Plants that machine, cast and weld heavy parts need to lift them out of one machine, turn them and set them down in the next. Half a tonne is too much for people, and a crane is too slow and too coarse. They need a floor-standing six-axis industrial robot arm that serves several machines standing all round it.

The arm stands on a concrete floor. It may have to hold its full load still in any pose, for any length of time. If the control fails at full speed, mechanical stops must arrest the arm's slewing, its shoulder, its elbow and the bending of its wrist without help from the brakes. The customer's gripper bolts to a standard tool face. A separate cabinet supplies power and control.

The maker is a robot builder. It has its own machining, gear cutting, sheet-metal work, welding, heat treatment, painting and assembly, and it buys castings, forgings, mouldings, drives, bearings, hydraulics and electronics from the usual trade suppliers.

| Need | Target or limit |
|---|---|
| Payload | 500 kg, centred 300 mm in front of the tool face and 350 mm off its axis |
| Reach, slewing axis to wrist centre | at least 2,500 mm |
| Slewing | at least a full turn, 360° |
| Speed | first three axes at least 65°/s, wrist axes at least 70°/s |
| Repeatability | ±0.2 mm |
| Mass with floor fixings | at most 2,750 kg |
| Floor fixings | inside a 1,700 mm circle |
| Tool face | ISO 9409-1-200-6-M12 |
| Supply | 400 V, three-phase |
| Surroundings | 10 to 55 °C |
| Volume | 800 a year |

# The design

**1. What the load asks of each joint**

The load's centre lies 590 mm beyond the wrist centre and 350 mm aside, a lever of √(590² + 350²) = 686 mm. I number the axes A1 to A6 from the floor.

- A6: 500 × 9.81 × 0.35 = 1.7 kN m.
- A5 and A4: 500 × 9.81 × 0.686 = 3.4 kN m.
- A3: 500 × 9.81 × (1.025 + 0.686) = 8.4 kN m. The arm's own weight brings it to an estimated 10.4.
- A2: an estimated 25.4 kN m at full reach.

The links are 500 mm out to the shoulder, 1,300 mm to the elbow and 1,025 mm to the wrist, so the reach is 2,825 mm.

**2. Carrying the shoulder's 25 kN m**

The largest reducer I plan on holds 12 kN m without end, so A2 needs help. A counterweight 1 m behind the shoulder would need 15,000 / 9.81 = 1,530 kg and would break the mass limit. I use a hydraulic cylinder backed by two 4-litre nitrogen accumulators, between the column's tail and a 240 mm lever on the link arm.

With a 90 mm bore and a 45 mm rod, the piston's ring is about 48 cm². At 112 bar, with the arm upright, it pulls 53 kN. At full reach the pressure has risen to about 137 bar and the effective lever is 231 mm, which gives about 15 kN m. The drive is left with an estimated 11.4 kN m at most. If the gas is lost, the brake must carry all 25.4 kN m. The 100 N m brake of A1 and A3 would hold 100 × 265 = 26.5 kN m here. That is only 4% more, and the heavier reducer that A3 needs, by size about 120 kg more, adds 120 × 9.81 × 1.3 = 1.5 kN m. Brakes on hanging axes are usually proved at 1.3 times the load, which asks for at least 1.3 × 26,900 / 265 = 132 N m. So A2's motor is 30 mm longer and has a 150 N m brake, which holds 150 × 265 = 39.8 kN m.

Hot and fast, the pressure reaches an estimated 204 bar. A disc bursts at 315. There the barrel, 114.3 mm outside, sees 31.5 × (57.15² + 45²) / (57.15² − 45²) = 134 N/mm² at its bore, well inside S355.

**3. Wrist motors behind the elbow**

Three motors of 19.3 kg at the wrist would be the simplest drive. Moving them there from behind the elbow shifts 58 kg by about 1.45 m and adds 0.8 kN m to A3 and also to A2, which has only 0.5 to spare. So they stand behind the elbow and drive three nested shafts.

A3's axis lies 55 mm above the forearm's. Its 55 mm input shaft then passes the 40 mm outer tube with 7.5 mm between them.

Two toothed belts drive the outer shafts, and a coupling drives the centre one. In the fork, bevel gears and a belt in each cheek carry A5 and A6 across. The aluminium forearm grows about 0.3 mm more than steel over 700 mm and 45 K, so the shafts slide in splines at their motor ends.

**4. Drives**

All six reducers are bought two-stage cycloidal units. Their preloaded main bearings are also the joints' bearings; only A5 has a second one, in its trunnion. Two motor sizes serve: 50 N m for A1 to A3, with a longer brake on A2, and 21 N m for the wrist. I count nine tenths of motor torque times ratio.

| Axis | Ratio | Needs, kN m | Motor gives | Reducer holds | Motor speed, rpm |
|---|---|---|---|---|---|
| A1 | 220 | acceleration only | 9.9 | 12 | 3,310 at 90°/s |
| A2 | 265 | 11.4 | 11.9 | 12 | 3,530 at 80°/s |
| A3 | 265 | 10.4 | 11.9 | 10.5 | 3,310 at 75°/s |
| A4 | 202 | 3.4 | 3.8 | 3.7 | 3,030 at 90°/s |
| A5 | 200 | 3.4 | 3.8 | 3.7 | 2,770 at 83°/s |
| A6 | 144 | 1.7 | 2.7 | 1.9 | 3,120 at 130°/s |

The motors are rated at 3,600 rpm. At a wrist motor's 48 N m peak its belt pulls 48 / 0.0382 = 1,260 N. Strands set to 700 N each therefore don't go slack.

**5. A full turn that still ends at a hard stop**

A fixed lug against a fixed post loses the angle that both take up. Instead a pawl hangs under the column, and the base's post swings it to either side onto a crash buffer. That gives ±185°. The buffer absorbs 260 kN × 50 mm = 13 kJ. A2, A3 and A5 have folding buffers for 7.7, 4 and 0.9 kJ. All are renewed after a blow.

**6. Structure**

- Base, column, link arm and fork are ductile iron, for stiffness. Column walls are 16 mm and link arm walls 20 mm.
- The forearm and tilt housing are aluminium A356, because their weight hangs on A3. The forearm's walls are 15 mm.
- The link arm stands on one side only. This leaves the other side free for the A2 and A3 motors.
- Four bed plates spread the load into the floor. An emergency stop may tilt the foot with an estimated 85 kN m. Four M20 anchors hold each plate. Over one plate that pulls each with about 85 / 1.17 / 4 = 18 kN, for which the site's concrete must be checked.

**7. Cables**

Each motor has a power cable and a resolver cable. They plug into two boxes on the base and lie in a rolling loop, 2,600 mm between its clamps, round the pedestal. From there they rise into the column, and those of A3 to A6 loop on past shoulder and elbow. No cable crosses the wrist. A board in one box digitises the resolvers.

**Making 800 a year**

- Large housings: sand castings with cores, then milled. Outer walls need draft. Openings of 96 mm let core sand out and take plugs.
- Drum, lids, cable brackets and panel: laser-cut sheet, bent or rolled where the shape asks for it. Eight hundred a year doesn't call for press tools.
- Shafts, bearing holders, flange, piston and gland: turned.
- Bevel gears: straight teeth, milled, case-hardened and lapped in pairs that stay together.
- Cylinder: rear eye, bottom, barrel and manifold are welded.
- Bought: motors, reducers, bearings, belts, accumulators, buffers, seals and connectors.

**Assembly and service**

1. Fit reducer and trailing stop to the column, lower it onto the base and screw it from below.
2. Bolt on the bed plates, level the base on mortar, drill the floor and bond in the anchors.
3. Fit the A1 motor, then the A2 reducer and motor, then the link arm.
4. Fit the forearm with its reducer, then the A3 motor.
5. Build, shim and fill the wrist on the bench. It goes on to sixteen studs as one closed unit.
6. Plug on the plate with the three wrist motors and tension the belts.
7. Pin in the empty counterbalance and charge it.
8. Fit the boxes, lay the harness and close the two drum halves round it.
9. Fill A1 to A3 with oil and zero the axes. Gauge cartridges find dimples on A1 to A3; a two-pin gauge sets the wrist.

**Check against the brief**

- Payload, held without limit: not met on A3 and on A4's main bearings, not shown on A1's, otherwise to be tested. Every drive's planned rating covers its need, but A3 has only 1% in hand, A2 4% on an estimate, and A4 and A5 about a tenth before the wrist's own weight, which must still be added. Judged by size, A3's reducer holds only 10.5 / 1.7 = 6.2 kN m against 10.4, so the elbow needs one like A2's, with link arm and forearm redrawn round it, clear of the nested shafts. Its extra weight raises A2's 11.4 to 12.9, more than that drive holds, so the counterbalance must grow to carry it. The model that follows still lacks this reducer, the larger counterbalance and A4's stronger bearings, and can't be released without all three.
- Reach: met, 2,825 mm against 2,500.
- Slewing: met, 370° against 360°.
- Speed: met for single moves, 75°/s or more on the first three axes (limit 65) and 83°/s or more on the wrist (limit 70). At full speed the motors hold only about three fifths to two thirds of their standstill torque, so a long, heavy duty is to be tested.
- Repeatability: to be tested. Bevel play on A5 gives 0.27 / 40.5 / 120 × 686 = 0.04 mm at the load, and A6's two meshes about as much. A1's reducer matters more: 0.2 mm at 3,511 mm is 12 seconds of arc. Its supplier must confirm clearly less, since the other axes add their errors.
- Mass: to be tested. The plan is 2,468 kg with bed plates. A3's heavier reducer makes that about 2,588, which leaves 162 kg of the 2,750 for the larger castings, counterbalance, A4's bearings and any larger reducer on A1 or A2, to be worked out as they are drawn.
- Floor fixings: met, 1,511 mm across the plates' corners, inside 1,700.
- Tool face: met, six M12 on a 200 mm circle round a 125 mm bore.
- Supply: met, 400 V motors.
- Surroundings: to be tested at both ends. The gas pulls less in the cold, so the counterbalance is set at the site's temperature; at 55 °C it stays below two thirds of the disc's burst pressure. Each 10 K below the temperature at which it was set costs A2 15 × 10 / 293 = 0.5 kN m, all it has to spare, so the larger counterbalance must cover it. Servo motors are usually rated at 40 °C; their supplier must confirm the torques needed at 55, or larger motors are needed.
- Stops: sized for full speed, but not yet with the heavier elbow; to be sized again and tested.
- Volume: met in the choice of processes; capacity isn't worked out.

**Weak spots, of which I accept only the bevels' noise**

- The wrist reducers' ratings are scaled by size from the main one's; the elbow's is 1.7 times what that rule gives. The supplier must confirm them all. On A4's main bearings the load alone tilts with 500 × 9.81 × 1.07 = 5.3 kN m against 6.0, before the wrist's own weight. Acceleration draws on the 0.7 left as well, so A4 needs stronger main bearings, sized once the wrist's weight is worked out; they may load A3 further. A1's main bearings, rated for 35, tilt with 25.4 + 4.9 × 0.5 = 27.9 kN m, before the heavier elbow's 2.1 and the arm's own weight over the 500 mm to the shoulder. That total must be worked out before release, with an emergency stop's peak; A1 may need a larger reducer.
- A2's brake, dropped at full speed, can load its reducer with up to 39.8 kN m, 3.3 times what it holds without end. The supplier must confirm that for emergency stops, or A2 needs a stronger reducer.
- Straight bevels run louder than ground spiral ones.
- The three moving conduit loops bend tightly. They need watching on the first robot.
- The column's thick ring round the A1 reducer freezes last and needs chills. The first castings must be checked there for shrinkage.

design.py (build123d, millimetres) builds the pieces and their assembly, and ends with product, the parts list, where each made piece names the folder of its shop programs. Its other words: bodies: what moves as one, the first standing still; joins: how the copies of a body hold; joints: a tree, each at 0 in the pose drawn; loops: pins that close a linkage; couples: gears, screws, belts and cables; followers: pushed along until they touch; order: each copy with the way it comes from, and how far; show: about six seconds of the product at work; stands: false if it is held, hung or bolted down; mounted: what a wall, door or bench holds; pushed: stays until it is moved on; yearly: how many are made in a year; spec: the ratings, loads, sizes and flows of such a product; drives: what moves each axis; tools: tool points with their payload; harnesses: wires and cables with their ends, holds and runs, cut to length; tolerances: datums, sizes and fits that matter, by piece. Part 1 of 5:

FILE: design.py
"""Six-axis industrial robot for 500 kg: cycloidal reducers, gas counterbalance, in-line wrist driven from behind the elbow."""

import math
from bisect import bisect
from collections import defaultdict, namedtuple
from functools import cache
from itertools import accumulate

from build123d import *


# Each link has its own frame: x forward along it, y toward the motor side, z up.
X, Y, Z = Vector(1, 0, 0), Vector(0, 1, 0), Vector(0, 0, 1)


def spot(point, out, across=None):
    """A place on a face: z points out of the metal, x along `across`."""
    return Location(Plane(point, across or (Y if abs(out.X) > 0.9 else X), out))


def under(place, depth):
    """The place on the other side of a wall of that depth."""
    return place * Pos(0, 0, -depth) * Rot(180, 0, 0)


def ring(place, circle, angles):
    """Places on a bolt circle; a count spaces them evenly, astride the x axis."""
    angles = [(k + 0.5) * 360 / angles for k in range(angles)] if isinstance(angles, int) else angles
    return [place * Rot(0, 0, a) * Pos(circle / 2, 0, 0) for a in angles]


def grid(place, xs, ys=(0,)):
    return [place * Pos(x, y, 0) for x in xs for y in ys]


# ---- Axes
SHOULDER_X, SHOULDER_Z, LINK_LENGTH, ELBOW_DROP, ARM_LENGTH, FLANGE_X = 500, 1045, 1300, 55, 1025, 290
POSE = dict(A1=0, A2=-66, A3=103, A4=63, A5=-60, A6=0)
RANGE = dict(A1=(-185, 185), A2=(-130, 20), A3=(-100, 144), A4=(-350, 350), A5=(-120, 120), A6=(-350, 350))
SPEED = dict(A1=90, A2=80, A3=75, A4=90, A5=83, A6=130)
BED_T = 25
BASE = Pos(0, 0, BED_T) * Rot(0, 0, 180)
COLUMN = BASE * Rot(0, 0, POSE["A1"])
LINK = COLUMN * Pos(SHOULDER_X, 0, SHOULDER_Z) * Rot(0, POSE["A2"], 0)
ARM = LINK * Pos(LINK_LENGTH, 0, 0) * Rot(0, POSE["A3"], 0) * Pos(0, 0, -ELBOW_DROP)
FORK = ARM * Pos(ARM_LENGTH, 0, 0) * Rot(POSE["A4"], 0, 0)
TILT = FORK * Rot(0, POSE["A5"], 0)
TOOL = TILT * Rot(POSE["A6"], 0, 0) * spot((FLANGE_X, 0, 0), X)

# ---- Shop standards
STOCK, LEAD_IN, TIGHT = 3, 0.8, 0.02  # machining stock on castings, chamfer of seats, interference of press fits
PITCH = {3: 0.5, 4: 0.7, 5: 0.8, 6: 1, 8: 1.25, 10: 1.5, 12: 1.75, 16: 2, 20: 2.5, 24: 3}
CLEAR = {3: 3.4, 4: 4.5, 5: 5.5, 6: 6.6, 8: 9, 10: 11, 12: 13.5, 16: 17.5, 20: 22, 24: 25}
HEAD = {3: 5.5, 4: 7, 5: 8.5, 6: 10, 8: 13, 10: 16, 12: 18, 16: 24}
SOCKET = {3: 2.5, 4: 3, 5: 4, 6: 5, 8: 6, 10: 8, 12: 10, 16: 14}
BEND_R = {6: 6, 10: 16}  # inner radius of a bend, by thickness
Key = namedtuple("Key", "w h length sunk")
GEAR_KEY, JOURNAL_KEY, MOTOR_KEY = Key(5, 5, 18, 3), Key(6, 6, 28, 3.5), Key(10, 8, 36, 5)  # DIN 6885-1
BEARINGS = {"7204": (20, 47, 14), "3202": (15, 35, 15.9), "3206": (30, 62, 23.8), "3012": (60, 95, 26),
            "6008": (40, 68, 15), "6010": (50, 80, 16), "6213": (65, 120, 23), "61912": (60, 85, 13), "SL045012": (60, 95, 46)}
Circlip = namedtuple("Circlip", "d groove t slot lug back")  # DIN 471 on a shaft, DIN 472 in a bore
CIRCLIPS = {c.d: c for c in (Circlip(30, 28.6, 1.5, 1.6, 5, 3.5), Circlip(35, 37, 1.5, 1.6, 5.4, 3.4), Circlip(62, 65, 2, 2.15, 7.3, 5.5),
                             Circlip(80, 83.5, 2.5, 2.65, 8.5, 7), Circlip(120, 124, 4, 4.15, 11, 9.7))}
SHIMS = {15: (21, 3), 20: (28, 1), 75: (95, 1)}  # packs of DIN 988 rings by their bore: outside, and the thickness before setting
SHAFT_NUTS = {12: (21, 7.5), 20: (32, 9.5)}  # self-locking slotted nuts of pitch 1: outside, height
Buffer = namedtuple("Buffer", "name d length m stud")
# A crash buffer is a steel tube that folds under a polyurethane cap, and is renewed after a blow:
# 260 kN over 50 mm on A1, 155 over 50 on A2, 115 over 35 on A3, 60 over 15 on A5
TURN_BUFFER, MAIN_BUFFER = Buffer("A1 crash buffer", 60, 75, 10, 12), Buffer("Main crash buffer", 50, 80, 10, 12)
ELBOW_BUFFER, TILT_BUFFER = Buffer("Elbow crash buffer", 40, 60, 10, 12), Buffer("Small buffer", 32, 30, 6, 12)

# ---- Two-stage cycloidal reducers; z runs from the carrier's output face to the spur gears
# Their torque goes with the pin circle squared times the disc's width; the wrist's three are loaded no harder than the main one
Reducer = namedtuple("Reducer", "name od case_circle case_count case_m spigot lip flange0 flange1 guide hub hub_circle hub_count hub_m hub_thread race seat plate disc hold gear pins pin_circle pin_d throw cranks module bore")
MAIN = Reducer("Main", 540, 505, 24, 16, 470, 8, 55, 100, 16, 400, 350, 24, 16, 28, 388, 448, 62, 34, 38, 20, 48, 410, 14, 2.9, 117, 3, 0)
ELBOW = Reducer("Elbow", 420, 390, 24, 16, 356, 8, 40, 75, 16, 304, 260, 18, 16, 28, 292, 334, 50, 31, 30, 16, 48, 308, 11, 2.2, 87.75, 2.25, 0)
ROLL = Reducer("Roll", 290, 270, 16, 10, 248, 8, 27, 48, 66, 216, 188, 24, 12, 20, 190, 234, 44, 35, 24, 10, 60, 226, 6, 1.3, 63, 1.5, 55)
WRIST = Reducer("Wrist", 300, 285, 24, 8, 268, 3, 12, 28, 54, 236, 204, 24, 12, 20, 226, 254, 24, 29, 14, 10, 60, 247, 6, 1.4, 69.75, 1.5, 72)
HAND = Reducer("Flange", 250, 235, 24, 8, 218, 8, 48, 64, 16, 184, 150, 18, 10, 24, 168, 204, 32, 24, 17, 10, 30, 195, 8, 2.1, 56.25, 1.5, 0)
GEARING = dict(A1=(MAIN, 14, 64), A2=(MAIN, 12, 66), A3=(ELBOW, 12, 66), A4=(ROLL, 28, 56), A5=(WRIST, 31, 62), A6=(HAND, 13, 62))
PINION_SHIFT, PILOT, SPIGOT_DEPTH, GEAR_GAP, CARRIER_LIP = 0.35, 5, 16, 2, 24
ROLL_HUB_ANGLES, TILT_HUB_ANGLES = ([s * (127.5 - 15 * k) for s in (1, -1) for k in range(count)] for count in (6, 9))
CARRIER_PORT = spot((0, 0, 4), -Z)  # oil drain in the middle of the main reducers' carriers


def gear_plane(r):
    return r.plate + 2 * r.disc + r.hold + GEAR_GAP


def ratio(axis):
    r, pinion, wheel = GEARING[axis]
    return 1 + r.pins * wheel / pinion


# ---- Servomotors; z runs from the flange's face to the resolver cap
Motor = namedtuple("Motor", "name square flange spigot circle m shaft stub key side corner front back brake length stator rotor sockets")
BIG = Motor("Main motor", 190, 18, 180, 215, 12, 38, 48, -28, 182, 47, 40, 258, 328, 356, 168, 114, 246)
SMALL = Motor("Wrist motor", 150, 16, 130, 165, 10, 32, 80, -52, 144, 41, 32, 174, 226, 248, 128, 82, 158)
STRONG = BIG._replace(name="Shoulder motor", brake=358, length=386)  # A2's, whose longer brake holds the arm if the counterbalance loses its gas
SOCKET_APART, SOCKET_RISE, POWER_PLUGS = 20, 30, {BIG: ("M40 6", 40), STRONG: ("M40 6", 40), SMALL: ("M23 6", 26)}

# ---- Base
FOOT_R, FOOT_T, SKIRT_Z, DECK_Z, DRUM_R, DRUM_T, DRUM_TOP = 565, 32, 112, 138, 495, 2, 572
FOOT_BOLTS = ring(Pos(0, 0, FOOT_T), 1064, [45 + 90 * k + s * 12 for k in range(4) for s in (-1, 1)])
FOOT_PINS = ring(Pos(0, 0, FOOT_T), 1064, 4)
BEDS = ring(Location(), 1170, 4)
BED_SIZE, ANCHORS = (280, 460), [*grid(Location(), [-10], (-195, 195)), *grid(Location(), [100], (-110, 110))]  # all anchors stand clear of the foot
A1_SEAT = spot((0, 0, 430), Z)
HUB_WALL = 40  # under the carrier screws of A1 to A3
DRUM_SCREW_Z, DRUM_SCREW_ANGLES, DRUM_GAP, DRUM_HOLE = 125, (8, 55, 105, 152), 0.05, 7.5
DRUM_NOTCH = (157, 320)  # where the harness leaves: from this angle, up to this height
STRAP_END, STRAP_T, STRAP_ANGLE, STRAP_Z = 18, 6, 2, (470, 550)  # above the connection panel
POST, POST_SIZE = spot((-335, 0, 420), Z), (63, 50)  # top of the A1 stop post
ZERO_CIRCLE, DIMPLE_D = 640, 8  # the A1 gauge cartridge finds a dimple in the post at -45 degrees
HOSE, HOSE_D = Rot(0, 0, -100), 16  # A1 oil drain, from the carrier to the far window, as (r, z)
HOSE_PATH, HOSE_CLIP = [(0, 410), (0, 108), (420, 108), (495, 62)], HOSE * spot((375, HOSE_D / 2 + 10, DECK_Z - 20), -Z)
PANEL = spot((-510, 0, 250), -X, -Y)
PANEL_SIZE, PANEL_T, PANEL_FLANGE = (400, 400), 6, (60, 305)
PANEL_SCREWS = grid(Pos(0, 0, PANEL_T), (-130, 130), (-180, -135))
PANEL_EARTH = Pos(0, -160, PANEL_T)  # takes the cabinet's 16 mm2 bonding conductor into the base
BOX_W, BOX_H, BOX_D, BOX_WALL, LID_T, GASKET_T = 190, 300, 90, 6, 4, 1.5
BOXES = grid(Pos(0, 45, PANEL_T), (-100, 100))  # motor box, converter box
BOX_ENTRY, ENTRY = Pos(0, -64, 0) * Rot(0, 0, 90), (134, 60)
BOX_SCREWS = grid(Pos(0, 0, BOX_WALL), (-55, 55), (-115, -40))
BOX_EARTH = Pos(55, -5, BOX_WALL)  # bonds each box to the panel
LID_SCREWS = grid(Pos(0, 0, BOX_D), (-84, 84), (-139, 0, 139))
BOARD_W, BOARD_H, BOARD_T, STANDOFF = 156, 110, 1.6, 10
BOARD_AT = Pos(0, 72, BOX_WALL + STANDOFF)
BOARD_HOLES = [(x, y) for x in (-73, 0, 73) for y in (-50, 50)]
RESOLVER_SOCKETS, SOCKET_ROW, DATA_HEADER = (-58, -37, -16, 16, 37, 58), 8.9 - BOARD_H / 2, (57, 36)  # Molex Micro-Fit 43045
SOCKET_PEGS = [(x + s * 3.85, SOCKET_ROW - 4.32) for x in RESOLVER_SOCKETS for s in (1, -1)]
DATA_PEGS = [(DATA_HEADER[0] + s * 6, DATA_HEADER[1] - 3.94) for s in (1, -1)]
POWER_SOCKET, POWER_SOCKET_HOLES = Pos(BOX_ENTRY.position), grid(Location(), (-16, 16), (-65, 65))  # size 24B bulkhead housing
DATA_SOCKET, DATA_SOCKET_HOLES = Pos(55, -70, 0), grid(Location(), (-9.9, 9.9), (-9.9, 9.9))  # M23 square flange

# ---- Rotating column. Outlines are (x, z), from the front of the shoulder over its top.
PLATE_LIP, PLATE_UNDER, PLATE_TOP, COLUMN_WALL = 578, 599, 616, 16
CHEEK_WIDE = [(788, 1045), (749, 1189), (644, 1294), (500, 1331), (350, 1285), (200, 1178), (40, 1015), (-110, 850), (-230, 690), (-250, 520), (50, 470), (370, 520), (455, 645), (570, 712), (680, 792), (758, 905)]
CHEEK_CREASE = [(738, 1045), (706, 1164), (619, 1251), (500, 1283), (375, 1248), (245, 1150), (105, 1010), (-30, 860), (-140, 700), (-160, 520), (50, 470), (240, 520), (368, 644), (490, 735), (620, 815), (708, 920)]
TAIL = [(330, 900), (290, 1120), (170, 1128), (50, 1056), (-60, 1003), (-180, 982), (-320, 979), (-450, 972), (-525, 938), (-552, 872), (-522, 808), (-488, 750), (-476, 650), (-440, 520), (-100, 480), (250, 540)]
CHEEK_FAR, CREASE_Y, RIM_Y, RIM_R, WELL_R, TAIL_FAR, TAIL_NEAR, TAIL_FOOT = -137, 300, 345, 214, 190, -133, 225, 44
CHEEK_RIB, RIB_SIZE = spot((140, 324, 716), Y) * Rot(0, -2.5, 10), (220, 28, 14, -9, 8)  # the slanted ledge low on the cheek
LINK_Y = -240  # output faces of A2 and A3
A2_SEAT = spot((SHOULDER_X, LINK_Y, SHOULDER_Z), Y)
A1_MOTOR, A2_MOTOR = spot((0, 0, 675), Z, Y), spot((SHOULDER_X, 5, SHOULDER_Z), Y, -X)
PIVOT_X, PIVOT_Z, PIN_Y = -417, 895, -354
TAIL_PIN = spot((PIVOT_X, PIN_Y, PIVOT_Z), -Y)
PLUG_D = 96
TAIL_PLUG = spot((PIVOT_X, TAIL_NEAR - 2, PIVOT_Z), Y)
# A three-leg tackle, spread round the forearm, lifts the robot folded to A2 -130 and A3 144: by the eye on the tail, and by two that take the place of plugs
EYE_M, EYE_PITCH, EYE_SHANK = 30, 3.5, 45  # DIN 580
EYE_SEATS = [spot((-420, 0, 986), Z), spot((SHOULDER_X, 0, 1334), Z), spot((PIVOT_X, -220, 967), Z)]
EYE_TAPPED = (60, 51, 60)  # through, blind, through
# A1 trailing stop: a pawl hangs in a bridge under the column. Sizes count from its pivot, x downward
PAWL_PIVOT, PAWL_DROP = spot((320, 0, 558), -X, -Z), 32
PAWL_LENGTH, PAWL_W, PAWL_T, PAWL_PIN, PAWL_STRUCK = 270, 60, 40, 20, 135
PAWL_PLAY = 2  # in its fork, so that it swings freely at the plate's greatest thickness
PAWL_SWING, PAWL_END = 36, 59  # it meets the buffer, and when that has folded, the bracket's heel
BRIDGE_LENGTH, BRIDGE_W, BRIDGE_T, BUFFER_SLANT, BUFFER_SEAT = 400, 60, 22, 47, TURN_BUFFER.length + 9.6
BRIDGE_BACK = spot((-PAWL_DROP, 0, 0), -X)
BRIDGE_SCREWS, BRIDGE_PINS = grid(Location(), (-84, 84), (-14, 14)), grid(Location(), (-108, 108))
STOP_PAD = PAWL_PIVOT * under(BRIDGE_BACK, 0)
PAWL_BUFFERS = [Rot(0, 0, s * BUFFER_SLANT) * spot((PAWL_STRUCK, s * BUFFER_SEAT, 0), Y * -s) for s in (1, -1)]
A1_GAUGE = ring(Pos(0, 0, 620), ZERO_CIRCLE, [225])[0]
COLUMN_OIL = [*ring(A1_MOTOR, 300, (90, 115)), *grid(A2_MOTOR, [0], (-135, 135))]  # A1 filler and vent, A2 drain and filler

# ---- Link arm. Rows are (x, front, rear, inner face, outer face, fullness, parting).
LINK_PARTING, LINK_WALL, LEVER, LEVER_ANGLE = 295, 20, 240, 8
LINK_ROWS = [(x, front, rear, 245, outer, (3.5, 6), LINK_PARTING) for x, front, rear, outer in [
    (-258, -258, 258, 342), (70, -250, 256, 350), (200, -212, 228, 385), (360, -168, 194, 425), (600, -142, 174, 432),
    (850, -138, 170, 422), (1080, -160, 178, 402), (1230, -190, 192, 388), (1495, -195, 195, 382)]]
LINK_HUBS = [(spot((0, LINK_Y, 0), Y), MAIN), (spot((LINK_LENGTH, LINK_Y, 0), Y), ELBOW)]
LEVER_END = Pos((Z * LEVER).rotate(Axis.Y, -LEVER_ANGLE))
LEVER_PIN = LEVER_END * spot((0, PIN_Y, 0), -Y)
# End stops: a lug on the link arm carries two buffers; they meet two blocks on the reducer's case, a degree past the range.
# The lug then stands `lead` degrees short of a block's middle, and `zero` degrees short when its gauge cartridge finds the dimple
Stop = namedtuple("Stop", "reducer radius lug half buffer blocks t dowel lead zero")
STOPS = dict(A2=Stop(MAIN, 330, -20, 56, MAIN_BUFFER, (15, 195), 40, 20, 14, 25), A3=Stop(ELBOW, 255, 180, 36, ELBOW_BUFFER, (285, 30), 25, 16, 4, 30))
STOP_SPAN, STOP_DOWELS, STOP_RIM, LUG_FACE = 45, (-30, 30), 37, 28
STOP_LUGS = [(seat * Rot(0, 0, s.lug) * Pos(s.radius, 0, 0), s) for (seat, _), s in zip(LINK_HUBS, STOPS.values())]
GAUGES = {"Long gauge cartridge": 195, "Gauge cartridge": 60}  # from the seat to the tip of the pin
LINK_PLUGS = [spot((570, -432, 16), -Y), spot((740, -428, 16), -Y)]

# ---- Forearm. Rows are (x, bottom, top, half width, fullness).
ARM_WALL, ARM_REAR, ARM_FRONT, MOTOR_PLATE_T, MOTOR_PLATE = 15, -305, 531, 20, (220, 500, 50)
ARM_ROWS = [(x, low, high, -half, half, n, 0) for x, low, high, half, n in [
    (-290, -243, 243, 104, 5), (-200, -228, 250, 134, 4), (-60, -192, 254, 154, 3.2), (100, -172, 236, 157, 2.8),
    (260, -152, 194, 152, 2.4), (400, -143, 162, 146, 2.1), (516, -143, 143, 143, 2)]]
A3_SEAT, A3_MOTOR = spot((0, LINK_Y, ELBOW_DROP), Y), spot((0, 170, ELBOW_DROP), Y, Z)
A3_SEAL = spot((0, -69, ELBOW_DROP), -Y)
BULKHEAD = spot((-168, 0, 0), -X)
ARM_PLUG = spot((310, 152, 20), Y)
ARM_BACK = spot((ARM_REAR, 0, 0), -X)
PLATE_SCREWS = [*grid(Location(), (-93, 93), (-212, -80, 80, 212))]
PLATE_PINS = [Pos(93, 135, 0), Pos(-93, -20, 0)]
MOTOR_PITCH, BELT_TRAVEL = 157.95, 4  # centres of an 80-tooth belt on 30 and 50 teeth, and how far the motor slides each way
NUT_BAR = (140, 22, 10)
WRIST_MOTORS = {axis: spot((ARM_REAR - MOTOR_PLATE_T, 0, k * MOTOR_PITCH), -X) for axis, k in (("A4", 1), ("A5", -1), ("A6", 0))}
ARM_OIL = [spot((0, -88, ELBOW_DROP + s * 215), Z * s) for s in (1, -1)]  # filler and drain

# ---- Wrist. Rows are (x, half width, half height, fullness).
WRIST_D, A4_SEAT = 296, spot((718, 0, 0), -X)
FORK_SEAT = spot((A4_SEAT.position.X - ARM_LENGTH, 0, 0), -X)
CHEEK_IN, CHEEK_OUT, BELT_FLOOR, FORK_WALL, CROSS_X = 118, 146, 134, 27, -220
CHEEK_SET = {1: 0, -1: 24}  # the cheek beside the A5 reducer stands so much further out; the same cover fits both
FORK_ROWS = [(x, -h, h, -w, w * (1 + CHEEK_SET[-1] / CHEEK_OUT), n, 0) for x, w, h, n in [
    (-315, 138, 141, 2), (-300, 149, 143, 2.1), (-280, 170, 144, 2.4), (-255, 181, 145, 2.8), (-200, 186, 146, 3.3), (-100, 190, 153, 4.1), (0, 192, 159, 4.7),
    (60, 190, 147, 4.7), (110, 182, 115, 4.5), (140, 171, 76, 4.3), (154, 162, 42, 4.1), (159, 155, 16, 4)]]
COVER_ROOM = [(x, -w, w, -h, h, n, 0) for x, w, h, n in [
    (-300, 136, 125, 2), (-277, 165, 130, 2.4), (-253, 175, 133, 2.8), (-200, 180, 135, 3.3), (-100, 184, 143, 4.1), (0, 186, 149, 4.7),
    (58, 184, 137, 4.7), (105, 176, 106, 4.5), (132, 166, 70, 4.3), (146, 155, 34, 4)]]
TILT_R, TILT_LAND, TILT_RIM, TRUNNION_Y, TRUNNION_SEAL, SWING_GAP = 159, 40, 138, 104, (90, 10), 4
NOSE_R, NECK_R, COLLAR = 127, 116, (166, 180)
TILT_END = 126  # the fork clears the nose up to here, where a buffer has folded; it is met a degree past the range
A5_SEAT, A6_SEAT = spot((0, -CHEEK_IN - CHEEK_SET[-1], 0), Y), spot((268, 0, 0), -X)
COVER_SCREWS = [(x, s * z) for x, z in ((-240, 85), (-130, 114), (-10, 129), (99, 82)) for s in (1, -1)]
COVER_GRIP, COVER_SINK = 13, 6  # the milling fixture's screw heads lie sunk under the joint face
IDLER_D, IDLER_THROW, IDLER_H, IDLER_Z = 86, 7, 28, 11.2  # eccentric tensioners inside the cheek belts
IDLERS = {s: spot((CROSS_X / 2, s * (BELT_FLOOR + CHEEK_SET[s]), IDLER_Z), Y * s, -Z) for s in (1, -1)}
TILT_BUFFERS = [spot((176, -100, s * 105), Z * s) for s in (1, -1)]  # in the plane of the A5 reducer's bearings
TILT_OIL, NOSE_OIL = ([spot((x, 0, s * z), Z * s) for s in (1, -1)] for x, z in ((0, TILT_R - 4), (143, NECK_R - 4)))
FORK_OIL = [spot((-214, 0, s * 57), Z * s) for s in (1, -1)]
HOUSING_OIL = [spot((s * 146, 0, 43), X * s) for s in (1, -1)]
FLANGE_D, FLANGE_CIRCLE, FLANGE_BORE = 250, 200, 125  # ISO 9409-1-200-6-M12
FLANGE_T = FLANGE_X - A6_SEAT.position.X
STUD_END, STUD_LENGTH = 25, 170  # DIN 940; the wrist goes on to them as one closed unit
CASE_KEEPERS = (0, 180)  # two screws keep the A4 reducer shut meanwhile
# Zero of A4, A5 and A6: the two pins of a gauge enter a reamed hole on each side of the joint
ZERO_D, ZERO_DEPTH, ZERO_PITCH, ZERO_AT = 6, 9, 85, dict(A4=640, A5=48, A6=194)

# ---- Wrist drive; sizes along a bevel gear count from the cones' apex
Holder = namedtuple("Holder", "d seat rim ring seal screws", defaults=(4,))
Bevel = namedtuple("Bevel", "module teeth face holder bore hub back")
LARGE = Bevel(4.5, 18, 14, Holder(90, 150, 15, 143, BELT_FLOOR + CHEEK_SET[-1]), 30, 44, 109)
LITTLE = Bevel(3.5, 15, 10, Holder(65, 126, 15, 119, BELT_FLOOR, 8), 15, 28, 41)  # on the A5 axis, this holder is also the tilt housing's trunnion
STUB = LITTLE._replace(holder=Holder(65, 142, 15, 135, 112))  # in the tilt housing: the hub of the A6 pinion lies inside its holder
ADDENDUM, DEDENDUM, BACKLASH = 0.8, 1.0, 0.06
HOLDER_NOSE, HOLDER_FLANGE, JOURNAL, PULLEY_BORE, PULLEY_W = 48, 8, BEARINGS["7204"][0], 18, 36
PINION_NOSE, PINION_CLIPS, PULLEY_AT = 96, 130, BELT_FLOOR + 2
PINION_HOLDER = Holder(WRIST.bore, 128, 21, 110, PINION_NOSE + 7)  # it also centres the A5 carrier in the fork
GEAR_BEARINGS = {"3012": 60, "3202": 44}  # the first locates the A5 gear in the fork, the second the A6 gear in the A5 gear
APEX_X = ARM_LENGTH + CROSS_X
BELT_PITCH, BELT_W, CHEEK_BELT_W, BELT_LAND, BELT_BACK, GROOVE_D, GROOVE_DEPTH = 8, 30, 21, 0.686, 1.55, 6, 3.4  # HTD 8M
MOTOR_TEETH, TUBE_TEETH, CHEEK_TEETH = 30, 50, 40
MOTOR_PULLEY_X, MOTOR_PULLEY_LENGTH = -303, 74
BELT_X = dict(A5=MOTOR_PULLEY_X + PULLEY_W / 2, A4=MOTOR_PULLEY_X + MOTOR_PULLEY_LENGTH - PULLEY_W / 2)
# The three shafts belong to the wrist. Their rear ends plug into splines, where they slide as the forearm warms
Shaft = namedtuple("Shaft", "d bore teeth start end plug")
SHAFTS = dict(A4=Shaft(40, 32, 64, -186, ARM_FRONT + 24, 30), A5=Shaft(30, 22.6, 48, -210, 743, 22), A6=Shaft(17, 0, 26, -238, 794, 24))
SPLINE_MODULE, SPLINE_ANGLE, SPLINE_PLAY = 0.6, 25, 0.04  # after DIN 5480 W40, W30 and W17, with steeper and deeper teeth
FRONT_SPLINE, RUN_OUT, PRESS_LAND = 15, 10, 22  # a tube's front end; the land is pressed in until it meets the hub's spline
NEEDLES, NEEDLE_DEPTH = (17, 23, 12), 120  # HK1712, and how far in from each end of the A5 tube
NEEDLE_SEATS = [(NEEDLES[1], z, z + NEEDLE_DEPTH) for z in (SHAFTS["A5"].start, SHAFTS["A5"].end - NEEDLE_DEPTH)]

# ---- Counterbalance; z runs from the rear pivot to the rod eye
BALANCER_Y, PIN_D, PIN_DEPTH, PIN_COLLAR, KEEPER = -385, 60, 80, 8, (74, 8)
PIN_SOCKET, PIN_FLOOR = PIN_DEPTH + 2, 23  # the keeper's screw runs through the pin into the floor of its socket
BARREL_D, CYLINDER_BORE, ROD_D, ROD_M, BARREL_START, BARREL_END = 114.3, 90, 45, 27, 100, 535
MANIFOLD_AT, MANIFOLD, MANIFOLD_BORE, GLAND_T, GLAND_CIRCLE = 530, (344, 140, 60), 95, 18, 116
ACCUMULATOR_D, ACCUMULATOR_LENGTH, ACCUMULATOR_OFF, PORT_Z = 166, 355, 142, 32
BONDED_SEAL = (36, 2, 27.2)
ROD_EYE_R, ROD_EYE_NECK, ROD_LENGTH, PISTON_T, REAR_EYE_R, EYE_W = 64, 79, 458, 44, 70, 54
REAR_PIVOT, ROD_PIVOT = (COLUMN * Pos(PIVOT_X, BALANCER_Y, PIVOT_Z)).position, (LINK * LEVER_END * Pos(0, BALANCER_Y)).position
SIDE = Plane(COLUMN).y_dir
BALANCER = Location(Plane(REAR_PIVOT, (ROD_PIVOT - REAR_PIVOT).cross(SIDE), ROD_PIVOT - REAR_PIVOT))
ROD = BALANCER * Pos(0, 0, (ROD_PIVOT - REAR_PIVOT).length)

# ---- Harness clamps; the conduit runs along their x
Clamp = namedtuple("Clamp", "name bore")
TRUNK_CLAMP, ARM_CLAMP = Clamp("Trunk clamp", 66), Clamp("Arm clamp", 50)
CLAMP_SIZE, CLAMP_SCREWS = (30, 104, 78), grid(Location(), [0], (-42, 42))
LOOP_CIRCLE = 850
LOOP_START = 232
DECK_CLAMPS = [p * Rot(0, 0, 90) for p in ring(Pos(0, 0, 146), LOOP_CIRCLE, [LOOP_START])]
PLATE_CLAMPS = [under(p * Rot(0, 0, -90), 0) for p in ring(Pos(0, 0, 590), LOOP_CIRCLE - 30, [LOOP_START])]
TROUGH_CLAMPS = [spot((-200, 92, 682), Z)]
LINK_CLAMPS = [spot((440, -440, 14), -Y), spot((960, -422, 14), -Y)]
SLOT = Pos(-385, -15, PLATE_TOP) * Rot(0, 0, 90)
ANGLE_FOOT, ANGLE_T, ANGLE_W, ANGLE_TOE, ANGLE_REACH, ANGLE_H = spot((272, -322, 615), Z), 10, 100, 25, 113, 200
ANGLE_SCREWS = grid(Location(), (-30, 30))
ANGLE_CLAMP = spot((0, -ANGLE_REACH, 150), -Y, Vector(math.cos(math.radians(50)), 0, math.sin(math.radians(50))))
OUTRIGGER, OUTRIGGER_T, OUTRIGGER_SPAN = spot((345, 0, 180), Z), 10, (-150, 45)
OUTRIGGER_SCREWS = grid(Location(), [0], (-25, 25))
OUTRIGGER_CLAMP = Pos(0, OUTRIGGER_SPAN[0], OUTRIGGER_T) * Rot(0, 0, 112)
CLIPS = {50: spot((-40, 0, 274), Z) * Rot(0, 0, 140), 25: spot((-215, 134, 70), Y, -Z)}  # P-clips by their bore


# ==== Features that the pieces share

# A drilled hole: `tap` is the length of its thread, `ream` marks an H7 fit.
Drilled = namedtuple("Drilled", "at d depth tap pitch ream", defaults=(0, 0, False))
# A milled face or pocket, w by h with corners r: its floor lies `depth` under the place, and it is open for `rise` above it.
Milled = namedtuple("Milled", "at w h r depth rise fit", defaults=(0, STOCK + 2, False))


def tapped(places, m, length, pitch=0):
    pitch = pitch or PITCH[m]
    return [Drilled(p, m, length + 3 * pitch, length, pitch) for p in places]


def passing(places, m, wall):
    return [Drilled(p, CLEAR[m], wall + 1) for p in places]


def faced(place, d, rise=STOCK + 2):
    return Milled(place, d, d, d / 2, 0, rise)


def bored(place, d, depth, fit=True):
    return Milled(place, d, d, d / 2, depth, 1, fit)


def turned(profile):
    """A solid of revolution about z through the points (r, z); a third number rounds that corner."""
    with BuildPart() as solid:
        with BuildSketch(Plane.XZ) as half:
            Polygon(*[p[:2] for p in profile], align=None)
            for r, z, radius in [p for p in profile if len(p) > 2]:
                fillet(half.vertices().sort_by_distance((r, z, 0))[0], radius)
        revolve(axis=Axis.Z)
    return solid.part.solid()


def tube(d, z0, z1, bore=0):
    return turned([(bore / 2, z0), (d / 2, z0), (d / 2, z1), (bore / 2, z1)])


def stepped(start, outside, inside=(), edge=0.5):
    """The profile of a turned piece from steps (diameter, z where it ends), with each outer corner chamfered."""
    def side(steps):
        ends = [start, *(z for _, z in steps)]
        return [(d / 2, z) for (d, _), a, b in zip(steps, ends, ends[1:]) for z in (a, b)]
    points, out = [Vector(p) for p in side(outside) + side(inside or [(0, outside[-1][1])])[::-1]], []
    for a, b, c in zip(points[-1:] + points, points, points[1:] + points[:1]):
        broken = b.X > 0 and (b - a).cross(c - b).Z > 0
        out += [b + (p - b).normalized() * edge for p in (a, c)] if broken else [b]
    return [(round(p.X, 4), round(p.Y, 4)) for p in out]


def slab(w, h, r, z0, z1, taper=0):
    """A block with round corners from z0 to z1, which narrows on the way by `taper`."""
    with BuildPart() as block:
        with BuildSketch(Plane.XY.offset(z0)):
            SlotOverall(w, h) if h == 2 * r else RectangleRounded(w, h, r) if r else Rectangle(w, h)
        extrude(amount=z1 - z0, taper=taper)
    return block.part.solid()


@cache
def drill_shape(d, depth, tap, pitch):
    r = (d - pitch) / 2
    thread = [(d / 2, 0.5), (d / 2, -tap), (r, -tap)] if tap else [(r, 0.5)]
    return turned([(0, 0.5), *thread, (r, -depth), (0, -depth - 0.6 * r)])


def mill_shape(cut):
    if cut.w != 2 * cut.r:
        return slab(cut.w, cut.h, cut.r, -cut.depth, cut.rise)
    mouth = [(cut.r, -LEAD_IN), (cut.r + LEAD_IN + cut.rise, cut.rise)] if cut.fit else [(cut.r, cut.rise)]
    return turned([(0, -cut.depth), (cut.r, -cut.depth), *mouth, (0, cut.rise)])


def machine(features):
    """Takes milled faces and drilled holes out of the piece that is being built."""
    for cut in [f for f in features if isinstance(f, Milled)]:
        add(cut.at * mill_shape(cut), mode=Mode.SUBTRACT, clean=False)
    if holes := [f.at * drill_shape(*f[1:5]) for f in features if isinstance(f, Drilled)]:
        add(holes, mode=Mode.SUBTRACT, clean=False)


def case_face(seat, r):
    """The face that takes a reducer's case."""
    return under(seat, -r.flange1)


def case_seat(seat, r, thread, rise=STOCK + 2):
    face = case_face(seat, r)
    return [faced(face, r.od + 4, rise), bored(face, r.spigot, r.guide + 2), *tapped(ring(face, r.case_circle, r.case_count), r.case_m, thread)]


def hub_seat(seat, r):
    """The pilot, the screw holes and the face under the heads for a reducer's carrier."""
    rim, back = seat * Pos(0, 0, PILOT), under(seat, HUB_WALL)
    return [faced(rim, r.hub + 64), bored(rim, r.hub, PILOT), faced(back, r.hub_circle + 30), *passing(ring(seat, r.hub_circle, r.hub_count), r.hub_m, HUB_WALL)]


def motor_seat(place, m, wall):
    """The screw holes are blind: oil stands behind the wall."""
    return [Milled(place, m.square + 6, m.square + 6, 22), bored(place, m.spigot, wall + 2), *tapped(ring(place, m.circle, 4), m.m, 21)]


def motor_bosses(place):
    return [p * tube(30, -39, 0) for p in ring(place, BIG.circle, 4)]


def plug_seat(place):
    return [faced(place, PLUG_D + 14, 10), bored(place, PLUG_D, 14)]


def pin_socket(place, face):
    return [faced(place, face), bored(place, PIN_D, PIN_SOCKET), *tapped([place * Pos(0, 0, -PIN_SOCKET)], 12, PIN_FLOOR + 4)]


def oil_ports(places, wall, rise=8):
    return [*(faced(p, 28, rise) for p in places), *tapped(places, 16, wall, 1.5)]


def reamed(places, d, depth):
    return [Drilled(p, d, depth, ream=True) for p in places]


def zero_holes(*places):
    return reamed(places, ZERO_D, ZERO_DEPTH)


def clip_groove(d, z, side=1):
    """The groove (diameter, from, to) of a circlip that bears on a face at z."""
    return CIRCLIPS[d].groove, *sorted((z, z + side * CIRCLIPS[d].slot))


def clamp_seats(places):
    return [f for p in places for f in (Milled(p, 56, 128, 12), *tapped([p * s for s in CLAMP_SCREWS], 8, 15))]


def clamp_pads(places, height):
    return [p * Rot(0, 0, 90) * slab(118, 46, 23, -height, STOCK, 3) for p in places]


def keyway(bore, key, z0, z1):
    """The slot in a hub, toward +x."""
    reach = bore / 2 + key.h - key.sunk + 0.2
    return Pos(reach / 2, 0, 0) * slab(reach, key.w, 0, z0, z1)


def key_place(d, key, z):
    """The floor of a key's seat on the +x side of a shaft along z."""
    return spot((d / 2 - key.sunk, 0, z), X, Z)


def set_screw(bore, key, z):
    """Gives the bought hub that is being built its own set screw, whose point bears on the key; the two are drawn as one."""
    top = key_place(bore, key, z) * Pos(0, 0, key.h)
    add(top * tube(4, 0, 1), clean=False)
    add(top * tube(5, 5, 60), mode=Mode.SUBTRACT, clean=False)


def make_key(key):
    with BuildPart() as part:
        with BuildSketch():
            SlotOverall(key.length, key.w)
        extrude(amount=key.h)
    return part.part


def polar(r, angle):
    return (r * math.cos(angle), r * math.sin(angle))


def half_tooth(module, teeth, radius, shift, backlash, angle=20):
    """Half the angle that an involute tooth takes up at that radius."""
    pressure, pitch = math.radians(angle), module * teeth / 2
    there = math.acos(min(1, pitch * math.cos(pressure) / radius))
    thickness = module * (math.pi / 2 + 2 * shift * math.tan(pressure)) - backlash
    return thickness / (2 * pitch) + math.tan(pressure) - pressure - math.tan(there) + there


def spur(module, teeth, shift, z0, z1, phase=0, tip=1):
    """A spur gear with a tooth at `phase` (radians)."""
    root, tip = (module * (teeth / 2 + shift + k) for k in (-1.25, tip))
    radii = [root + (tip - root) * k / 5 for k in range(6)]
    flanks = [[polar(q, phase + 2 * math.pi * k / teeth + s * half_tooth(module, teeth, q, shift, 0.06 * module)) for q in radii[::-s]] for k in range(teeth) for s in (-1, 1)]
    edges = [e for a, b in zip(flanks, flanks[1:] + flanks[:1]) for e in (Edge.make_spline([Vector(p) for p in a]), Edge.make_line(a[-1], b[0]))]
    return Solid.extrude(Pos(0, 0, z0) * Face(Wire(edges)), Z * (z1 - z0))


def spline_shift(s):
    return round((s.d / SPLINE_MODULE - s.teeth - 2.2) / 2, 3)


def spline_sizes(s):
    """Diameters of a spline: the shaft's root, the hub's bore and the shaft's tips."""
    return [round(s.d - k * SPLINE_MODULE, 2) for k in (4.7, 3, 0.2)]


def spline_outline(s, inner, outer, backlash):
    radii = [inner / 2, (inner + outer) / 4, outer / 2]
    return [polar(q, 2 * math.pi * k / s.teeth + side * half_tooth(SPLINE_MODULE, s.teeth, q, spline_shift(s), backlash, SPLINE_ANGLE))
            for k in range(s.teeth) for side in (-1, 1) for q in radii[::-side]]


def hub_outline(s):
    return spline_outline(s, spline_sizes(s)[1] - 0.2, s.d - 0.04, 0)


def prism(outline, z0, z1):
    with BuildPart() as bar:
        with BuildSketch(Plane.XY.offset(z0)):
            Polygon(*outline, align=None)
        extrude(amount=z1 - z0)
    return bar.part


def section(x, y0, y1, z0, z1, above, below, mid, slope):
    """A full oval across x, widest at `mid`; both halves lean in from there by the draft."""
    y, half, edges = (y0 + y1) / 2, (y1 - y0) / 2, []
    for high, power in ((z1 - mid, above), (z0 - mid, below)):
        lean = min(slope * abs(high), 0.6 * half)
        turns = [k * math.pi / 400 for k in range(401)]
        rise = [abs(math.sin(t)) ** (2 / power) if 0 < k < 400 else 0 for k, t in enumerate(turns)]
        fine = [complex(y + (half - lean * r) * math.copysign(abs(math.cos(t)) ** (2 / power), math.cos(t)), mid + high * r) for t, r in zip(turns, rise)]
        run = [0, *accumulate(abs(b - a) for a, b in zip(fine, fine[1:]))]
        marks = [(bisect(run, s := run[-1] * k / 12) - 1, s) for k in range(1, 12)]
        points = [fine[0], *(fine[i] + (fine[i + 1] - fine[i]) * (s - run[i]) / (run[i + 1] - run[i]) for i, s in marks), fine[-1]]
        ways = [Vector(0, -lean, way * high).normalized() * (run[-1] / 12) for way in (1, -1)]
        edges.append(Edge.make_spline([Vector(x, p.real, p.imag) for p in points], ways, parameters=list(range(13)), scale=False))
    return Wire(edges)


def barrel_end(row, depth):
    """Rows that close an end as a barrel about z."""
    x, y0, y1, z0, z1, *rest, mid = row
    y, out = (y0 + y1) / 2, []
    for f in (0.12, 0.2, 0.3, 0.4, 0.5, 0.6, 0.7, 0.8, 0.87, 0.93, 0.97, 0.99, 1):
        fz = 1 - (1 - f) ** 4 * 0.5
        out.append((x + depth * (1 - math.sqrt(1 - f * f)), y + (y0 - y) * f, y + (y1 - y) * f, mid + (z0 - mid) * fz, mid + (z1 - mid) * fz, *rest, mid))
    return out


def even(rows, count):
    """Rows at even steps, on curves that pass through the given ones and never overshoot them."""
    steps = [math.hypot(b[0] - a[0], max(abs(v - u) for u, v in zip(a[1:], b[1:]))) for a, b in zip(rows, rows[1:])]
    rates = [[(v - u) / h for u, v in zip(a, b)] for a, b, h in zip(rows, rows[1:], steps)]
    slopes = [rates[0], *([2 * p * q / (p + q) if p * q > 0 else 0 for p, q in zip(a, b)] for a, b in zip(rates, rates[1:])), rates[-1]]
    out = []
    for i in range(count):
        s, k = i * sum(steps) / (count - 1), 0
        while k < len(steps) - 1 and s > steps[k]:
            s, k = s - steps[k], k + 1
        t, h = s / steps[k], steps[k]
        out.append([(1 + 2 * t) * (1 - t) ** 2 * a + t * (1 - t) ** 2 * h * p + t * t * (3 - 2 * t) * b + t * t * (t - 1) * h * q for a, b, p, q in zip(rows[k], rows[k + 1], slopes[k], slopes[k + 1])])
    return out


def body(rows, at, wall=0, barrels=None, count=20, draft=2):
    """A smooth solid along x through rows (x, y0, y1, z0, z1, fullness, parting); with `wall`, the room inside it."""
    rows = [(x, y0 + wall, y1 - wall, z0 + wall, z1 - wall, *(n if isinstance(n, tuple) else (n, n)), mid) for x, y0, y1, z0, z1, n, mid in rows]
    if barrels:
        rows = barrel_end(rows[0], barrels[0]) + rows[1:-1] + barrel_end(rows[-1], -barrels[1])[::-1]
    return Solid.make_loft([at * section(*r, math.tan(math.radians(draft))) for r in even(rows, count)])


def inset(outline, by):
    """An anticlockwise outline drawn in by that much."""
    points = [complex(*p) for p in outline]
    moved = [b + by * 1j * (way := (b - a) / abs(b - a) + (c - b) / abs(c - b)) / abs(way) for a, b, c in zip(points[-1:] + points, points, points[1:] + points[:1])]
    return [(p.real, p.imag) for p in moved]


def spans(y, outline):
    """Cubic spans of a smooth closed curve through a side outline (x, z)."""
    p = [Vector(x, y, z) for x, z in outline[-2:] + outline + outline[:3]]
    lead = {j: (p[j + 1] - p[j - 1]) * (2 / 9) - (p[j + 2] - p[j - 2]) / 36 for j in range(2, len(p) - 2)}
    return [[p[j], p[j] + lead[j], p[j + 1] - lead[j + 1], p[j + 1]] for j in range(2, len(p) - 3)]


def flank(*bands):
    """A solid along y of smooth bands; the side outlines (y, points) of a band are the control polygon of its faces."""
    sides = [Face.make_bezier_surface(list(net)) for band in bands for net in zip(*(spans(*level) for level in band))]
    ends = [Face(Wire([Edge.make_bezier(*span) for span in spans(*level)])) for level in (bands[0][0], bands[-1][-1])]
    return Solid(Shell(sides + ends))


# ==== Castings: each is its outer form, less its core, less what is machined

def sectors(profile, middles, width):
    """Sectors of a ring about z, whose flanks open upward."""
    flat = [polar(900, math.radians(s * width / 2)) for s in (-1, 1)]
    wedge = Solid.make_loft([Wire.make_polygon([(-grow, 0, z), *((x - grow, y, z) for x, y in flat)]) for grow, z in ((0, -20), (70, 160))])
    piece = turned(profile) & wedge
    return [Rot(0, 0, a) * piece for a in middles]


def base_form():
    top = A1_SEAT.position.Z + PILOT + STOCK
    with BuildPart() as form:
        add(turned([(0, -STOCK), (FOOT_R + 2, -STOCK), (FOOT_R, FOOT_T + 9, 6), (509, SKIRT_Z + STOCK, 6), (DRUM_R + 2, SKIRT_Z + STOCK), (DRUM_R + 1, DECK_Z),
                    (325, DECK_Z + 2, 40), (232, 385, 60), (228, top), (0, top)]))
        # Four bays for the foot bolts
        add(sectors([(503, FOOT_T + STOCK, 5), (600, FOOT_T + STOCK), (600, 150), (499, 150)], (45, 135, 225, 315), 36), mode=Mode.SUBTRACT)
        # Flat pad for the connection panel
        add(Pos(PANEL.position.X + 40 - STOCK - 3, 0, 0) * slab(80, 330, 10, -STOCK, DECK_Z - 3, 1.2))
        add(Pos(PANEL.position.X - 57, 0, 0) * Rot(0, 1.2, 0) * slab(102, 700, 0, -20, 200), mode=Mode.SUBTRACT)
        # Post for the A1 trailing stop
        add(Pos(POST.position.X, 0, 0) * slab(POST_SIZE[0] + 23, POST_SIZE[1] + 23, 16, DECK_Z - 5, POST.position.Z + STOCK, 2))
        add([Pos(x, 0, 0) * slab(w, h, 14, DECK_Z - 4, POST.position.Z - drop, 2) for x, w, h, drop in ((-265, 120, 68, 5), (-245, 84, 110, 20))])
        add(clamp_pads(DECK_CLAMPS, 12))
    return form.part


def base_core():
    ceiling = A1_SEAT.position.Z - HUB_WALL - STOCK
    with BuildPart() as core:
        add(turned([(0, -60), (495, -60), (500, -STOCK), (500, 22), (540, 22, 6), (540, 36, 6), (478, DECK_Z - 20, 12), (308, DECK_Z - 20, 40), (208, ceiling, 8),
                    (100, ceiling), (98, 500), (0, 500)]))
        add(sectors([(478, -STOCK), (600, -STOCK), (600, 150), (474, 150)], (45, 135, 225, 315), 42), mode=Mode.SUBTRACT)
        add(Pos(PANEL.position.X - 22, 0, 0) * slab(110, 700, 0, -STOCK, 200), mode=Mode.SUBTRACT)
        # A window in each side of the skirt
        for turn in (0, 180):
            with BuildSketch(Plane.XZ.rotated((0, 0, turn)).offset(-580)) as window:
                Polygon((-25, 27), (215, 27), (180, 90), (-70, 90), align=None)
                fillet(window.vertices(), 12)
            extrude(amount=180)
    return core.part


DRUM_SCREWS = [Rot(0, 0, s * a) * spot((DRUM_R - DRUM_T, 0, DRUM_SCREW_Z), X) for a in DRUM_SCREW_ANGLES for s in (1, -1)]
BASE_CUTS = [
    faced(under(Location(), 0), 2 * FOOT_R + 20), *hub_seat(A1_SEAT, MAIN)[1:], faced(A1_SEAT * Pos(0, 0, PILOT), 464),
    *(faced(p, 50) for p in FOOT_BOLTS), *passing(FOOT_BOLTS, 24, FOOT_T), *(Drilled(under(p, FOOT_T), 20, FOOT_T + 6, ream=True) for p in FOOT_PINS),
    Milled(PANEL * Pos(0, -180, 0), 560, 170, 12, rise=10), *tapped([PANEL * p * Pos(0, 0, -PANEL_T) for p in PANEL_SCREWS], 10, 18), *tapped([PANEL * PANEL_EARTH * Pos(0, 0, -PANEL_T)], 8, 15),
    *clamp_seats(DECK_CLAMPS), *tapped([*DRUM_SCREWS, HOSE_CLIP], 6, 13),
    Milled(POST, POST_SIZE[0] + 16, POST_SIZE[1] + 16, 12), Drilled(Pos(-ZERO_CIRCLE / 2, 0, POST.position.Z), DIMPLE_D, 0.5)]
DRUM_SEAT_R, DRUM_SEAT_END = DRUM_R - DRUM_T - 0.1, 157.5  # the drum's seat is milled from the front to this angle on both sides


def drum_seat():
    with BuildPart() as groove:
        with BuildSketch(Plane.XY.offset(SKIRT_Z)):
            with BuildLine():
                path = CenterArc((0, 0), DRUM_SEAT_R + 10, -DRUM_SEAT_END, 2 * DRUM_SEAT_END)
            SlotArc(path, 20)
        extrude(amount=40)
    return groove.part


def make_base():
    with BuildPart() as base:
        add(base_form())
        add(base_core(), mode=Mode.SUBTRACT)
        add(drum_seat(), mode=Mode.SUBTRACT)
        machine(BASE_CUTS)
    return base.part


SHOULDER = spot((SHOULDER_X, 0, SHOULDER_Z), Y, Z)
RIM = [(SHOULDER_X + x, SHOULDER_Z + z) for x, z in (polar(RIM_R, math.radians(a)) for a in (0, 30, 60, 90, 120, 148, 173, 195, 214, 232, 249, 265, 281, 297, 314, 335))]


def cheek(wall=0):
    """The shoulder's cheek: widest at the parting, it closes over a crease onto the rim of the motor well."""
    levels = [(0, CHEEK_WIDE), (110, inset(CHEEK_WIDE, 4)), (235, inset(CHEEK_WIDE, 16)), (CREASE_Y, CHEEK_CREASE)]
    if wall:
        return flank([(CHEEK_FAR + wall, inset(CHEEK_WIDE, wall + 3)), *((y - wall + 8, inset(p, wall)) for y, p in levels[1:])])
    return flank([(CHEEK_FAR, inset(CHEEK_WIDE, 5)), levels[0]], levels, [levels[-1], (RIM_Y, RIM)])


def tail(wall=0):
    """The trough behind the shoulder, which holds the A1 motor and carries the counterbalance; its foot follows the plate's rim."""
    near = [(x + (TAIL_FOOT if x < 0 and z < 700 else 0), z) for x, z in TAIL]
    far = [(x + (TAIL_FOOT / 4 if x < 0 and z < 700 else 0), z) for x, z in TAIL]
    levels = [(0, TAIL), (110, inset(TAIL, 3)), (TAIL_NEAR - 15, inset(near, 5)), (TAIL_NEAR - 2, inset(near, 6)), (TAIL_NEAR, inset(near, 19))]
    if wall:
        return flank([(TAIL_FAR + wall, inset(far, wall + 3)), (60, inset(TAIL, wall)), (TAIL_NEAR - wall, inset(near, wall + 6))])
    return flank([(TAIL_FAR, inset(far, 5)), levels[0]], levels)


def column_form():
    with BuildPart() as form:
        for solid in (cheek(), tail()):
            add(solid, clean=False)
        add(slab(2000, 2000, 0, 300, PLATE_UNDER + 6), mode=Mode.SUBTRACT, clean=False)
        bottom = case_face(A1_SEAT, MAIN).position.Z - STOCK
        add(Rot(0, 0, 90) * turned([(0, bottom), (283, bottom), (286, PLATE_LIP), (DRUM_R, PLATE_LIP), (DRUM_R, PLATE_TOP, 10), (262, PLATE_TOP + 10, 10), (252, 662, 14), (0, 690)]), clean=False)
        add(SHOULDER * turned([(0, -143), (272, -143), (275, -130), (0, -130)]), clean=False)
        add(CHEEK_RIB * slab(*RIB_SIZE, 20), clean=False)
        # Boss of the counterbalance's rear pin
        add(TAIL_PIN * turned([(0, STOCK), (56, STOCK), (70, -230), (0, -230)]), clean=False)
        add([p * Rot(0, 0, 90) * turned([(0, 2 * STOCK), (35, STOCK), (41, -25), (0, -25)]) for p in EYE_SEATS[:2]], clean=False)
        add(TAIL_PIN * Pos(0, 37) * slab(93, 85, 12, PIN_Y, -95, 1.2), clean=False)
    return form.part

def column_core():
    """The trough and the hollow of the cheek, the motor well, and the oil room of A2."""
    with BuildPart() as core:
        for solid in (cheek(COLUMN_WALL), tail(COLUMN_WALL)):
            add(solid, clean=False)
        add(Pos(-95, 37, 0) * slab(470, 288, 45, 900, 1260), clean=False)
        floor, seat = PLATE_TOP + 6, A1_MOTOR.position.Z + STOCK
        add(turned([(0, 300), (900, 300), (900, floor), (256, floor), (250, seat - 16), (175, seat), (0, seat)]), mode=Mode.SUBTRACT, clean=False)
        add(SHOULDER * turned([(0, -200), (284, -200), (284, -98), (246, -90), (246, -6), (WELL_R + 8, -6), (WELL_R + 15, 400), (0, 400)]), mode=Mode.SUBTRACT, clean=False)
        add([*(p * Rot(0, 0, 90) * tube(64, -depth, 0) for p, depth in zip(EYE_SEATS, (58, 76))), *clamp_pads(TROUGH_CLAMPS, 66)], mode=Mode.SUBTRACT, clean=False)
        # The boss of the rear pin runs on as a tube from wall to wall
        add(TAIL_PIN * tube(140, PIN_Y - TAIL_NEAR, -200), mode=Mode.SUBTRACT, clean=False)
        add(spot((PIVOT_X, 100, PIVOT_Z), -Z) * tube(50, 0, 80), clean=False)
        # Ways for the cables, into the well and out to the far side
        add(spot((SHOULDER_X, 110, SHOULDER_Z - 40), -X) * slab(150, 150, 30, 150, 240), clean=False)
        add(spot((170, -100, 735), -Y) * slab(130, 90, 30, 0, 90), clean=False)
        add(TAIL_PLUG * tube(PLUG_D - 2 * STOCK, -330, 40), clean=False)
        add(TAIL_PIN * tube(PIN_D - 2 * STOCK, -260, -PIN_SOCKET - PIN_FLOOR), clean=False)
        well, room, neck = A2_MOTOR.position.Y + STOCK, MAIN.spigot / 2 - STOCK, BIG.spigot / 2 - STOCK
        add(SHOULDER * turned([(0, -200), (room, -200), (room, -35), (room - 5, -29), (150, -20), (neck, -20), (neck, well), (WELL_R - 10, well, 10), (WELL_R + 1, 400), (0, 400)]), clean=False)
        add(motor_bosses(A2_MOTOR), mode=Mode.SUBTRACT, clean=False)
    return core.part


def column_floor_core():
    """The underside of the plate, the oil room of A1 and the harness slot."""
    room, neck = MAIN.spigot / 2 - STOCK, BIG.spigot / 2 - STOCK
    with BuildPart() as core:
        add(turned([(0, 480), (477, 480), (477, PLATE_UNDER - 5), (472, PLATE_UNDER), (290, PLATE_UNDER + 6), (282, PLATE_UNDER - 2), (280, 527),
                    (room, 527), (room, 635), (room - 5, 641), (170, 650), (neck, 650), (neck, 678), (0, 678)]))
        add([*motor_bosses(A1_MOTOR), *clamp_pads(PLATE_CLAMPS, 16), STOP_PAD * slab(BRIDGE_LENGTH + 12, BRIDGE_W + 4, 10, -18, STOCK, 3)], mode=Mode.SUBTRACT)
        add(SLOT * slab(190, 90, 40, -30, 6))
    return core.part


COLUMN_CUTS = [
    faced(case_face(A1_SEAT, MAIN), 574), *case_seat(A1_SEAT, MAIN, 28)[1:], faced(case_face(A2_SEAT, MAIN), 556), *case_seat(A2_SEAT, MAIN, 28)[1:],
    *motor_seat(A1_MOTOR, BIG, 25), *motor_seat(A2_MOTOR, BIG, 25), *oil_ports(COLUMN_OIL, 29),
    *pin_socket(TAIL_PIN, 124), *plug_seat(TAIL_PLUG),
    *(faced(p, 80, 8) for p in EYE_SEATS), *(f for p, depth in zip(EYE_SEATS, EYE_TAPPED) for f in tapped([p], EYE_M, depth, EYE_PITCH)),
    *clamp_seats(PLATE_CLAMPS + TROUGH_CLAMPS), *oil_ports([A1_GAUGE], 20),
    Milled(STOP_PAD, BRIDGE_LENGTH + 20, BRIDGE_W + 7, 12), *tapped([STOP_PAD * p for p in BRIDGE_SCREWS], 12, 21), *reamed([STOP_PAD * p for p in BRIDGE_PINS], PAWL_PIN, 20),
    Milled(ANGLE_FOOT * Pos(0, -50), 116, 164, 12, rise=10), *tapped([ANGLE_FOOT * p for p in ANGLE_SCREWS], 10, 20)]


def make_column():
    with BuildPart() as column:
        add(column_form(), clean=False)
        add(column_core(), mode=Mode.SUBTRACT, clean=False)
        add(column_floor_core(), mode=Mode.SUBTRACT, clean=False)
        machine(COLUMN_CUTS)
    return column.part


def link_form():
    with BuildPart() as form:
        add(body(LINK_ROWS, Plane.XZ, barrels=(258, 195), count=44), clean=False)
        middle = -LINK_PARTING - PIN_Y
        add(LEVER_PIN * turned([(0, STOCK), (58, STOCK), (64, -middle), (61, -middle - 46, 12), (0, -middle - 46)]), clean=False)
        for seat, r in LINK_HUBS:
            # Only a ring of the hub's wall bears, and is machined
            pad = PILOT + STOCK
            add(seat * turned([(0, -30), (r.hub / 2 + 28, -30), (r.hub / 2 + 18, pad), (0, pad)]), clean=False)
            add(seat * turned([(0, pad - 12), (r.hub_circle / 2 - 36, pad - 12), (r.hub_circle / 2 - 24, pad + 1), (0, pad + 1)]), mode=Mode.SUBTRACT, clean=False)
        add([place * slab(66, 2 * s.half + 12, 16, -LINK_PARTING - LINK_Y - 0.5, 64, 1.5) for place, s in STOP_LUGS], clean=False)
        add([*clamp_pads(LINK_CLAMPS, 25), *(p * turned([(0, STOCK), (58, STOCK), (66, -16), (0, -16)]) for p in LINK_PLUGS)], clean=False)
    return form.part


def link_hub_cores():
    """The recesses for the heads of the carriers' screws; the socket of the lever pin keeps its wall."""
    floor = -HUB_WALL - STOCK
    shoulder, elbow = (seat * turned([(0, -220), (c + 40, -220), (c + 32, floor, 10), (c - 24, floor), (c - 36, floor + 12), (0, floor + 12)]) for seat, r in LINK_HUBS for c in [r.hub_circle / 2])
    return [shoulder - LEVER_PIN * tube(PIN_D + 36, -90, STOCK - 1), elbow]


def link_core():
    with BuildPart() as core:
        add(body(LINK_ROWS[1:-1], Plane.XZ, LINK_WALL), clean=False)
        add([seat * tube(r.hub_circle + 122, -250, 50) for seat, r in LINK_HUBS], mode=Mode.SUBTRACT, clean=False)
        add([p * tube(PLUG_D - 2 * STOCK, -50, 60) for p in LINK_PLUGS], clean=False)
    return core.part
